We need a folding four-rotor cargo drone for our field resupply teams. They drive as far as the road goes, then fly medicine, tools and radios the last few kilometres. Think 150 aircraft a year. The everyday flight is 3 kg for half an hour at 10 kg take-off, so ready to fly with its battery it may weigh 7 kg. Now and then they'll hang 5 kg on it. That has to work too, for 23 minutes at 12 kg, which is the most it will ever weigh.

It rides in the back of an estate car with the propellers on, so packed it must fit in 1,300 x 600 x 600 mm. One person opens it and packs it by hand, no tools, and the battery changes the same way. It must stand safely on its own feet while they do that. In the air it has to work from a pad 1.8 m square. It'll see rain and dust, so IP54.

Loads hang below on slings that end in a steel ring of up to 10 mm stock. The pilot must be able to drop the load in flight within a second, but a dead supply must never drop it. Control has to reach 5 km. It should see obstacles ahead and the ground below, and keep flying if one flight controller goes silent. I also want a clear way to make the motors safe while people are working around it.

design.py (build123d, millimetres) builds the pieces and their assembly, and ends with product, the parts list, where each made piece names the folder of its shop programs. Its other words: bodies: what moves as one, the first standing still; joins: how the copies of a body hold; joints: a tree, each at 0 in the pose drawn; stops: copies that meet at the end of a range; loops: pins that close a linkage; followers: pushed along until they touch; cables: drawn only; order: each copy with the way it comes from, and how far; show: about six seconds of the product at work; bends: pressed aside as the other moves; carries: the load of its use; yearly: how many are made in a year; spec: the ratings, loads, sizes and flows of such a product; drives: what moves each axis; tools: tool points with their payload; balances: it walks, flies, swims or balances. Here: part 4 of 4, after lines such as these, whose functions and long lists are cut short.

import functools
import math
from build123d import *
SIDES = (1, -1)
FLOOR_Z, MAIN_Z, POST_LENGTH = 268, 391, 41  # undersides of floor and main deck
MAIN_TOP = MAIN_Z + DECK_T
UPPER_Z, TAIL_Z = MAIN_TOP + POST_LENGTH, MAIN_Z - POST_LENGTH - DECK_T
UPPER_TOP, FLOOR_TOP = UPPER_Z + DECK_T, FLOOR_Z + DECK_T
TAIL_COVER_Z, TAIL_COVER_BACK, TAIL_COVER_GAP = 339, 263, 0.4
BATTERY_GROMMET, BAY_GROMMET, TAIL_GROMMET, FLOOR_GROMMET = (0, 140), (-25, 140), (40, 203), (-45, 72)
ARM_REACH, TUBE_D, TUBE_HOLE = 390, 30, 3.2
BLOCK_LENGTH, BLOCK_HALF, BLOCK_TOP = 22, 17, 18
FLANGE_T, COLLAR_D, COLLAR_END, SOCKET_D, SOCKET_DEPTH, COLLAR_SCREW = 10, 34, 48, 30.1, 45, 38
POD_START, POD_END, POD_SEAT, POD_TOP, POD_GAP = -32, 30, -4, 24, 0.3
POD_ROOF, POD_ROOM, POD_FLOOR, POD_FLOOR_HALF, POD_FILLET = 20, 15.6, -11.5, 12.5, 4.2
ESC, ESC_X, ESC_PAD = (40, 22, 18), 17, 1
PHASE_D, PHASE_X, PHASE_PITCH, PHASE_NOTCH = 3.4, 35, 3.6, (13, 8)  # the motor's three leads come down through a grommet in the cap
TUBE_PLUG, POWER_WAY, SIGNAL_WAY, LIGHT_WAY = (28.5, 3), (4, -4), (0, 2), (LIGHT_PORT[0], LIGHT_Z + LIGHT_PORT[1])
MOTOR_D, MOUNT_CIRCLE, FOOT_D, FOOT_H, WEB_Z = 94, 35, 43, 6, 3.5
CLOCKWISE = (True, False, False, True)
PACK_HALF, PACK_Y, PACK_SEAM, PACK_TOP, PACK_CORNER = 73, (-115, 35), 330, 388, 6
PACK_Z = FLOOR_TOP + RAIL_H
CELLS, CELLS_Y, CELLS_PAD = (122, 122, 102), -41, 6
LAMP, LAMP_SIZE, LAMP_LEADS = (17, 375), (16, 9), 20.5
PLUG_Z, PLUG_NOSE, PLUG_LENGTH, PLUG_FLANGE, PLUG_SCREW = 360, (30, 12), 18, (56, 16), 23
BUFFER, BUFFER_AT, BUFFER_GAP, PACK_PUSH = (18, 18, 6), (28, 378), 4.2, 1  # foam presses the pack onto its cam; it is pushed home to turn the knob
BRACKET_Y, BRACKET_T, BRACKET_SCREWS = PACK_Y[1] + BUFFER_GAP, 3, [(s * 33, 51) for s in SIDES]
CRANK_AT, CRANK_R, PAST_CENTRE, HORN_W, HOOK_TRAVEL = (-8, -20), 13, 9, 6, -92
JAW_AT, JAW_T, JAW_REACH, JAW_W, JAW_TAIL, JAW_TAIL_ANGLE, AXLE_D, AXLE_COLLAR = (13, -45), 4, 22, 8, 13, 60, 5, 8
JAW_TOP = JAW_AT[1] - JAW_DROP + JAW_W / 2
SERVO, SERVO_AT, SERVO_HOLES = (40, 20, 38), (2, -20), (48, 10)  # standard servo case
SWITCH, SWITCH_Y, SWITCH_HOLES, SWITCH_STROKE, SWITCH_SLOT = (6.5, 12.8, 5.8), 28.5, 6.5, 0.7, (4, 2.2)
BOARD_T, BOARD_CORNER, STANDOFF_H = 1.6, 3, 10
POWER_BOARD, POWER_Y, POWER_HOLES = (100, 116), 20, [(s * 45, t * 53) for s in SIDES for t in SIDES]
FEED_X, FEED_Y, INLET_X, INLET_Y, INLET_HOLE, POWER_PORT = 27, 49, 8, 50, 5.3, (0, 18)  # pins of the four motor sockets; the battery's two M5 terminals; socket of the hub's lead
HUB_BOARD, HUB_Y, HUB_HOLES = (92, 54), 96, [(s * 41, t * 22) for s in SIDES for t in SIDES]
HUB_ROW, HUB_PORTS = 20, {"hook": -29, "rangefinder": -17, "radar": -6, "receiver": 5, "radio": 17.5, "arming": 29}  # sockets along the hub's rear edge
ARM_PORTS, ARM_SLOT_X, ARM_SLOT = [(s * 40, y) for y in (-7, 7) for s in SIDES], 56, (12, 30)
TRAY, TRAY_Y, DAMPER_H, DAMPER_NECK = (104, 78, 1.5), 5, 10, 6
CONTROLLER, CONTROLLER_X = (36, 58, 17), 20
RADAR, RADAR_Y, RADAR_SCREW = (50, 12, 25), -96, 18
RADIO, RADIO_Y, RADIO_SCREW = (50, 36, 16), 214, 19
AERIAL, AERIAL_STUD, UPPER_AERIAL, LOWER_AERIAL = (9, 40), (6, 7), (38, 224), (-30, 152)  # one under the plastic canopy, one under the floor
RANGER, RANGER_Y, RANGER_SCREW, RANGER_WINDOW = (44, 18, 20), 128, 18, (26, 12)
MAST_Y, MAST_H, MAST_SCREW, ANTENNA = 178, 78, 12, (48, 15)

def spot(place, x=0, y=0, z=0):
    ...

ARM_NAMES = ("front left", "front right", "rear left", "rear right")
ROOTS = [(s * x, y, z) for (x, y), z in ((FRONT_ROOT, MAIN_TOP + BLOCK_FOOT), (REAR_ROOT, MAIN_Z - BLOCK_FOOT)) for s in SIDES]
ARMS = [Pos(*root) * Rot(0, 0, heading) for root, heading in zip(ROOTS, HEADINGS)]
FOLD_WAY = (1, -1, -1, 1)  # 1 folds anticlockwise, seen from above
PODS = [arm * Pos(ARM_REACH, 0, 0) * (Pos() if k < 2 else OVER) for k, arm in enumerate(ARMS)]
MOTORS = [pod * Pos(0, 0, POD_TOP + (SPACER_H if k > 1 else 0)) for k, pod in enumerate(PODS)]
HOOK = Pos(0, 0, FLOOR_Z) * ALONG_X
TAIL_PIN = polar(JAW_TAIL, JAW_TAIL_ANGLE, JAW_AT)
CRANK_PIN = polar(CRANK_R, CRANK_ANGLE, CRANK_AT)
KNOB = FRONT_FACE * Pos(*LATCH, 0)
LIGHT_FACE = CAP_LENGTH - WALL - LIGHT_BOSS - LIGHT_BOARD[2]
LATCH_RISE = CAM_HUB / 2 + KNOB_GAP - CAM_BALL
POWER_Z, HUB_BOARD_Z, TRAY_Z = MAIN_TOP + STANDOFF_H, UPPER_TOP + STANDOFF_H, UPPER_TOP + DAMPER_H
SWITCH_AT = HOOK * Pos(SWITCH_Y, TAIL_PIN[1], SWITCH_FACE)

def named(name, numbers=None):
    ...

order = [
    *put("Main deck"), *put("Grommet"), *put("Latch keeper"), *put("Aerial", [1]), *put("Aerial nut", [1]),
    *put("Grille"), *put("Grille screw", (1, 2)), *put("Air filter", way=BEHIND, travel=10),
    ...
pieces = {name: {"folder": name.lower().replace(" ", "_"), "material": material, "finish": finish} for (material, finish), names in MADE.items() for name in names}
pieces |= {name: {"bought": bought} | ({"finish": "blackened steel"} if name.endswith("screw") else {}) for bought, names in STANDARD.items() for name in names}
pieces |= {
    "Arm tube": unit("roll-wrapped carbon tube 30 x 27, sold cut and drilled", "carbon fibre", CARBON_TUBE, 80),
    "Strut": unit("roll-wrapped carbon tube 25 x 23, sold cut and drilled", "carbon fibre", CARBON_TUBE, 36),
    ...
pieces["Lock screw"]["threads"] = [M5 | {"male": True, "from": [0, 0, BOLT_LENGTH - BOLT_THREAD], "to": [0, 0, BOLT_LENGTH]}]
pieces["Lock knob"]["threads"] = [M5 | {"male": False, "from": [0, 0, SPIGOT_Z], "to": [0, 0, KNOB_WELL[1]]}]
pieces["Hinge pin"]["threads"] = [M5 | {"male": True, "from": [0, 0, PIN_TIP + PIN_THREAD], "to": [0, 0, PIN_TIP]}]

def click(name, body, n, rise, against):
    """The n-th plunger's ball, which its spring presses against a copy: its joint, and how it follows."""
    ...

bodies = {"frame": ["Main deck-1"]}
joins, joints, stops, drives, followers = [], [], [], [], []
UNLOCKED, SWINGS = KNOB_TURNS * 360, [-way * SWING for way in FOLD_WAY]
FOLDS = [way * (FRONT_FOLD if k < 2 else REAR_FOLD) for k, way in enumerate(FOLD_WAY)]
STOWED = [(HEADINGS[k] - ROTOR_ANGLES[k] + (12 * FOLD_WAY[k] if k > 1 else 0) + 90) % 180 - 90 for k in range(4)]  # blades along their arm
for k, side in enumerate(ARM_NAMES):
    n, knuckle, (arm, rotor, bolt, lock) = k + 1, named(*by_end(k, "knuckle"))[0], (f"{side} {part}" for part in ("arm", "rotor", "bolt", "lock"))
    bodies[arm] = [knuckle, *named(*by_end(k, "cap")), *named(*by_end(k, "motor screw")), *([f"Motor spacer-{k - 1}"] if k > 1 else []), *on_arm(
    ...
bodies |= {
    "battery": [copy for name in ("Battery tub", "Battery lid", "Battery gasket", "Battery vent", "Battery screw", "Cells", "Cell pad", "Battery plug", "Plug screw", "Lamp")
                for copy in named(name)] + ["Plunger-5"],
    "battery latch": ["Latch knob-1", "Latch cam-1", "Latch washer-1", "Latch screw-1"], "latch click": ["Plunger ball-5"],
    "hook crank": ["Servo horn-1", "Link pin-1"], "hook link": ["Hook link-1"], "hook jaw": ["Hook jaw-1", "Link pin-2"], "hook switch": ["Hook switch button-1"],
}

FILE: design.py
joins += [
    *[[f"{a}-{n}", f"{b}-{n}", "clamp"] for n in (1, 2) for a, b in (("Leg socket", "Strut"), ("Tee", "Strut"), ("Tee", "Skid"))],
    *[[pin, holder, "press"] for pin, holder in zip(named("Strut pin"), named("Tee") + named("Leg socket"))],
    *[[f"Skid cap-{n}", f"Skid-{(n + 1) // 2}", "press"] for n in range(1, 5)],
    *[[f"Hook nut-{n}", "Switch cheek-1" if n < 3 else "Servo cheek-1", "press"] for n in range(1, 5)],
    ["Link pin-1", "Servo horn-1", "glue"], ["Link pin-2", "Hook jaw-1", "press"],
    ["Plunger-5", "Battery lid-1", "glue"], ["Latch keeper-1", "Main deck-1", "glue"],
    ["Air filter-1", "Grille-1", "glue"], ["Vent filter-1", "Back panel-1", "glue"], ["Battery vent-1", "Battery lid-1", "glue"],
    *[[buffer, "Socket bracket-1", "glue"] for buffer in named("Battery buffer")],
    *[[f"{a}-{n}", f"{b}-{n}", "glue"] for n in (1, 2) for a, b in (("Corner seal", "Cleat"), ("Step seal", "Side panel"))],
    ["Canopy gasket-1", "Upper deck-1", "glue"], ["Tail seal-1", "Main deck-1", "glue"], ["Cells-1", "Battery tub-1", "glue"], ["Cell pad-1", "Cells-1", "glue"],
    ["Lamp-1", "Battery lid-1", "glue"], ["Satellite receiver-1", "Antenna mast-1", "glue"], *[[copy, "Tray-1", "glue"] for copy in named("Flight controller")],
]
ball_joint, ball_follows = click("latch click", "battery", 5, LATCH_RISE, "Latch cam-1")
followers += [ball_follows, {"joint": "hook switch", "between": ["Hook switch button-1", "Hook jaw-1"], "toward": 1}]
joints += [
    {"name": "battery", "type": "slide", "on": "frame", "moves": "battery", "at": [0, CELLS_Y, PACK_Z], "axis": [0, -1, 0], "range": [-PACK_PUSH, 180], "comes_out": True,
     "after": {"battery latch": 90}, "holds_by": ["Latch cam-1", "Main deck-1"]},
    {"name": "battery latch", "type": "hinge", "on": "battery", "moves": "battery latch", "at": list(KNOB.position), "axis": [0, 1, 0], "range": [0, 90],
     "holds_by": ["Plunger ball-5", "Latch cam-1"]},
    ball_joint,
    {"name": "hook", "type": "hinge", "on": "frame", "moves": "hook crank", "at": list(spot(HOOK, *CRANK_AT)), "axis": [1, 0, 0], "range": [HOOK_TRAVEL, 0]},
    {"name": "hook link", "type": "hinge", "on": "hook crank", "moves": "hook link", "at": list(spot(HOOK, *CRANK_PIN, 3)), "axis": [1, 0, 0]},
    {"name": "hook jaw", "type": "hinge", "on": "frame", "moves": "hook jaw", "at": list(spot(HOOK, *JAW_AT)), "axis": [1, 0, 0]},
    {"name": "hook switch", "type": "slide", "on": "frame", "moves": "hook switch", "at": list(spot(SWITCH_AT, -SWITCH[0] / 2, 0, -4)), "axis": [0, -1, 0],
     "range": [-0.4, SWITCH_STROKE]},
]
stops += [{"joint": "battery", "at": -PACK_PUSH, "between": ["Battery lid-1", "Socket bracket-1"]}, {"joint": "hook", "at": 0, "between": ["Servo horn-1", "Crank stop-1"]},
          *[{"joint": "battery latch", "at": end, "between": ["Latch cam-1", "Battery lid-1"]} for end in (0, 90)]]
drives += [{"joint": "hook", "by": ["Servo case-1", "Servo horn-1"], "rated": 1, "peak": 2, "speed": 300, "brake": False}]

# ---------------------------------------------------------------- cables
def lead(d, colour, *corners):
    """A cable along its corners, each (body, point), bent at a little over three diameters."""
    points = [Vector(point) for _, point in corners]
    ways = [(b - a).normalized() for a, b in zip(points, points[1:])]
    through = [(corners[0][0], points[0], ways[0])]
    for (body, _), point, into, out in zip(corners[1:], points[1:], ways, ways[1:]):
        turn = math.acos(min(1, into.dot(out)))
        set_back = max(2, 3.4 * d * math.tan(turn / 2))
        through += [(body, point - into * set_back, into), (body, point + out * set_back, out)] if turn > 0.001 else [(body, point, out)]
    through.append((corners[-1][0], points[-1], ways[-1]))
    return {"d": d, "finish": f"{colour} rubber", "through": [[body, [round(v, 2) for v in point], [round(v, 4) for v in way]] for body, point, way in through]}


def on(body, *points, place=Pos()):
    return [(body, spot(place, *point)) for point in points]


def from_hub(x, y, height, *points):
    """Up out of a socket of the hub, and on through points."""
    return on("frame", (x, HUB_Y + y, HUB_SOCKET_Z), (x, HUB_Y + y, height), *points)


def through_arm(k, height, *pod_points):
    """From the slack loop into the hinge block, across the fold on the side of its pin, and down the tube to the pod."""
    arm, across = f"{ARM_NAMES[k]} arm", 5 * FOLD_WAY[k]
    fixed = on("frame", (-BLOCK_LENGTH - (46 if k < 2 else 30), across, height), (-BLOCK_LENGTH / 2, across, height), place=ARMS[k])
    return fixed + on(arm, (FLANGE_T, across, height), (ARM_REACH - 120, across, height), place=ARMS[k]) + on(arm, *pod_points, place=PODS[k])


def through_plug(y, z, end):
    """Straight through the tube's plug, to x = end in the pod."""
    return [(-60, y, z), (end, y, z)]


HUB_SOCKET_Z, PLUG_LEVEL = HUB_BOARD_Z + BOARD_T + 4, POWER_Z + BOARD_T + 4
FEED_MOUTH, LUG_END, LUG_LEVEL = FEED_Y + 15, INLET_Y + 6, POWER_Z + BOARD_T + 9  # XT60 sockets; ring lugs on the terminals
LOOP_X, LOOP_Y, LOOP_DROP = (-12, 6), (-56, -80), (8, 0)  # the front power leads' slack loops cross the middle, the left under the right
ESC_FACE, ESC_TOP = ESC_X - ESC[0] / 2, POD_FLOOR + ESC_PAD + ESC[2]
CELLS_BACK, POLES_OF_PAIR = CELLS_Y + CELLS[1] / 2, ((1, "red"), (-1, "black"))

# Rails
#   44.4 V, 20 A in a hover at 10 kg and 27 A at 12 kg, 100 A for seconds at full thrust on a pack that sags to 40 V: cells with their 125 A fuse, plug, socket,
#     8 AWG pair with ring lugs, the power board's two M5 terminals; from there an XT60 plug and a 14 AWG pair of 25 A to each speed controller
#   5.3 V A, 3 A: first regulator, diode of the hub, which leaves 4.9 V for both flight controllers, logic, radar, rangefinder, satellite receiver
#   5.3 V B, 3 A: second regulator, the same loads through a second diode, and the hook's servo
#   12 V, 0.6 A: third regulator, radio and four lights. Each regulator has its fuse; all three reach the hub by one lead
# Lights: each has a resettable fuse and a pair of wires from its arm's socket on the hub; the battery's lamp hangs on the cells' protection board
# Motors: each has a 40 A speed controller in its pod and three plugged 14 AWG silicone leads; its pulses come from the hub by the arm's signal lead. No encoder or brake
# Folds: each arm's five leads cross in one braided sleeve, stiff enough to push their slack back into the body as the arm opens
# Hook: servo and microswitch each have a lead to the hub's hook socket
# Radar, rangefinder, satellite receiver, radio: each has a four-core CAN lead to the hub; each flight controller has a lead of fourteen cores
# Plugs on the hub: JST GH, with a pin count for each pin-out: arming 2, sensors on 5 V 4, arms 5, hook 6, radio on 12 V 7, flight controllers 14
# Aerials: each has a coaxial lead to the radio
# Stop: the arming switch's lead reaches the hub, which passes no motor pulse while it is open, for 10 s after it closes, or before the radio's start command; the radio's stop command, 5 s of its silence at idle on the ground, and the battery plug also cut the drives
cables = []
for s, colour in POLES_OF_PAIR:
    (x, y), inlet = BATTERY_GROMMET, POWER_Y + LUG_END
    cables += [
        lead(1.2, colour, *on("battery", (LAMP_LEADS + s * 0.65, PACK_Y[0] + 3.5, LAMP[1]), (LAMP_LEADS + s * 0.65, CELLS_BACK - CELLS[1], LAMP[1]))),
        lead(6.2, colour, *on("battery", (s * 52, CELLS_BACK + 3.1, 300), (s * 52, CELLS_BACK + 9.5, PLUG_Z), (s * PLUG_FLANGE[0] / 2, CELLS_BACK + 9.5, PLUG_Z))),
        lead(6.2, colour, *on("frame", (s * 6, BRACKET_Y + BRACKET_T + 16, PLUG_Z), (x + s * 3.15, y, PLUG_Z), (x + s * 3.15, y, LUG_LEVEL), (s * INLET_X, inlet, LUG_LEVEL)))]

for k, side in enumerate(ARM_NAMES):
    hand, up, arm = SIDES[k % 2], 1 if k < 2 else -1, f"{side} arm"
    mirrored, (port_x, port_y), (gx, gy) = lambda *points: [(hand * x, y, z) for x, y, z in points], ARM_PORTS[k], TAIL_GROMMET
    for s, colour in POLES_OF_PAIR:
        pin, height = FEED_X + s * hand * up * 3.6, s * 2 - 2
        level = ROOTS[k][2] + height
        loop = [(pin, LOOP_Y[0]), (LOOP_X[0], LOOP_Y[0]), (LOOP_X[0], LOOP_Y[1]), (LOOP_X[1], LOOP_Y[1])]
        way = ([(pin, POWER_Y - FEED_MOUTH, PLUG_LEVEL), *[(x, y, level - LOOP_DROP[k]) for x, y in loop]] if k < 2 else
               [(pin, POWER_Y + FEED_MOUTH, PLUG_LEVEL), (pin, 105, PLUG_LEVEL), (gx + s * hand * up * 2, 135, PLUG_LEVEL), (gx + s * hand * up * 2, gy + 2, PLUG_LEVEL),
                (gx + s * hand * up * 2, gy + 2, level)])
        cables.append(lead(3.4, colour, *on("frame", *mirrored(*way)), *through_arm(k, height, *through_plug(s * POWER_WAY[0], POWER_WAY[1], ESC_FACE))))
    to_light = lambda s: through_plug(LIGHT_WAY[0] + s * 0.6, LIGHT_WAY[1], POD_END + LIGHT_FACE - 4)
    for d, colour, shift, height, ends in ((2.2, "white", -1.3, 3.5, through_plug(*SIGNAL_WAY, ESC_FACE)), (1.2, "red", 0.6, 5.4, to_light(-1)), (1.2, "black", 1.9, 6.7, to_light(1))):
        level, y, run = ROOTS[k][2] + height, HUB_Y + port_y + shift, UPPER_Z - 12 + height
        way = [(ARM_SLOT_X, y, 461), (ARM_SLOT_X, y, run), *([(52, 50, run), (52, -60, run), (1, -62, level)] if k < 2 else
                                                           [(50, 125, run), (gx + shift, 180, run), (gx + shift, gy - 2, run), (gx + shift, gy - 2, level - 4)])]
        cables.append(lead(d, colour, *from_hub(port_x, port_y + shift, 461, *mirrored(*way)), *through_arm(k, height, *ends)))
    for y in (-PHASE_PITCH, 0, PHASE_PITCH):
        cables.append(lead(PHASE_D, "black", *on(arm, (PHASE_X, y, ESC_TOP), place=PODS[k]), *on(arm, (PHASE_X, y, FOOT_H - 2), place=MOTORS[k])))

(bx, by), (fx, fy), (gx, gy), socket_level = BAY_GROMMET, FLOOR_GROMMET, TAIL_GROMMET, TRAY_Z + TRAY[2] + 9
cables += [
    lead(3.4, "grey", *from_hub(0, -HUB_ROW, 470, (0, 51, 470), (0, 51, 440), (0, POWER_Y + POWER_PORT[1], 422), (0, POWER_Y + POWER_PORT[1], PLUG_LEVEL + 3))),
    *[lead(3.2, "grey", *from_hub(s * (CONTROLLER_X + 3), -HUB_ROW, 466, (s * CONTROLLER_X, 58, 466), (s * CONTROLLER_X, 42, socket_level),
                                  (s * CONTROLLER_X, TRAY_Y + CONTROLLER[1] / 2 - 3, socket_level))) for s in SIDES],
    lead(2.5, "black", *from_hub(HUB_PORTS["radar"], HUB_ROW, 475, (-6, -45, 475), (-6, -70, 450), (-6, RADAR_Y + RADAR[1] / 2, 450))),
    lead(2.5, "black", *from_hub(HUB_PORTS["receiver"], HUB_ROW, 478, (0, MAST_Y - ANTENNA[0] / 2, 478))),
    lead(2.2, "black", *from_hub(HUB_PORTS["radio"], HUB_ROW, 462, (20, 138, 462), (gx - 4, 185, 414), (gx - 4, gy - 1, 414), (gx - 4, gy - 1, 381), (RADIO[0] / 2, gy - 1, 381))),
    lead(1.8, "black", *on("frame", (*UPPER_AERIAL, MAIN_TOP - AERIAL_STUD[1]), (*UPPER_AERIAL, 378), (RADIO[0] / 2, UPPER_AERIAL[1], 378))),
    lead(1.8, "black", *on("frame", (*LOWER_AERIAL, FLOOR_Z + AERIAL_STUD[1]), (*LOWER_AERIAL, 300), (bx, by - 3, 350), (bx, by - 3, 402), (3.5 - gx, gy + 2.5, 402),
                           (3.5 - gx, gy + 2.5, 381), (-RADIO[0] / 2, gy + 2.5, 381))),
    lead(2, "black", *from_hub(HUB_PORTS["arming"], HUB_ROW, 462, (10, 138, 462), (4 - gx, 165, 414), (4 - gx, gy - 1, 414), (4 - gx, gy - 1, 360), (0, 222, 360),
                               (0, 236, ROOTS[2][2]), (0, TAIL_COVER_BACK - 17, ROOTS[2][2]))),
    lead(2.5, "black", *from_hub(HUB_PORTS["rangefinder"], HUB_ROW, 462, (bx + 3, by, 462), (bx + 3, by, 340), (-12, RANGER_Y, 315), (-12, RANGER_Y, FLOOR_TOP + RANGER[2]))),
    lead(2.6, "black", *from_hub(HUB_PORTS["hook"] - 1.5, HUB_ROW, 462, (bx - 3, by, 462), (bx - 3, by, 340), (fx - 1.05, fy, 325), (fx - 1.05, fy, FLOOR_Z + SERVO_AT[1]),
                                 (-34, SERVO_AT[0] + SERVO[0] / 2, FLOOR_Z + SERVO_AT[1]))),
    lead(2, "grey", *from_hub(HUB_PORTS["hook"] + 1.5, HUB_ROW, 462, (bx, by + 2, 462), (bx, by + 2, 340), (fx + 1.35, fy, 325), (fx + 1.35, fy, FLOOR_Z + TAIL_PIN[1]),
                              (2, 50, FLOOR_Z + TAIL_PIN[1]), (2, SWITCH_Y + SWITCH[0] / 2, FLOOR_Z + TAIL_PIN[1]))),
]


def spin(turns, stow=False):
    return {f"{side} rotor": 360 * turns * (-1 if CLOCKWISE[k] else 1) + (STOWED[k] if stow else 0) for k, side in enumerate(ARM_NAMES)}


def all_four(joint, values=(0, 0, 0, 0)):
    return {f"{side} {joint}": value for side, value in zip(ARM_NAMES, values)}


product = {
    "name": "Folding cargo quadcopter, 10 kg class",
    "yearly": 150,
    "pieces": pieces,
    "bodies": bodies,
    "joins": joins,
    "joints": joints,
    "stops": stops,
    "loops": [{"between": ["hook link", "hook jaw"], "at": list(spot(HOOK, *TAIL_PIN, 3)), "axis": [1, 0, 0]}],
    "followers": followers,
    "bends": [[buffer, "Battery lid-1"] for buffer in named("Battery buffer")],
    "drives": drives,
    "tools": [{"on": "Hook jaw-1", "at": list(spot(HOOK, 0, JAW_TOP)), "payload_kg": 5}],
    "carries": [{"on": ["Hook jaw-1"], "newtons": 50}],
    "balances": True,
    "cables": cables,
    "order": order,
    "show": [
        {"move": spin(3), "seconds": 1.5, "steady": True},
        {"move": spin(4) | {"hook": HOOK_TRAVEL}, "seconds": 0.5, "steady": True},
        {"move": spin(5) | {"hook": 0}, "seconds": 0.5, "steady": True},
        {"move": spin(6, stow=True) | all_four("lock", [UNLOCKED] * 4), "seconds": 0.8},
        {"move": all_four("bolt", SWINGS), "seconds": 0.3},
        {"move": all_four("fold", FOLDS), "seconds": 1.1},
        {"move": all_four("fold"), "seconds": 1.1},
        {"move": all_four("bolt"), "seconds": 0.3},
        {"move": all_four("lock"), "seconds": 0.5},
    ],
    "spec": {"grams": 7000, "volts": 44.4, "watts": 900, "ip": 54, "run_hours": 0.5,
             "loads": [{"on": saddle, "newtons": 64, "way": [0, 0, 1]} for saddle in named("Pod saddle", (1, 3))]},
}
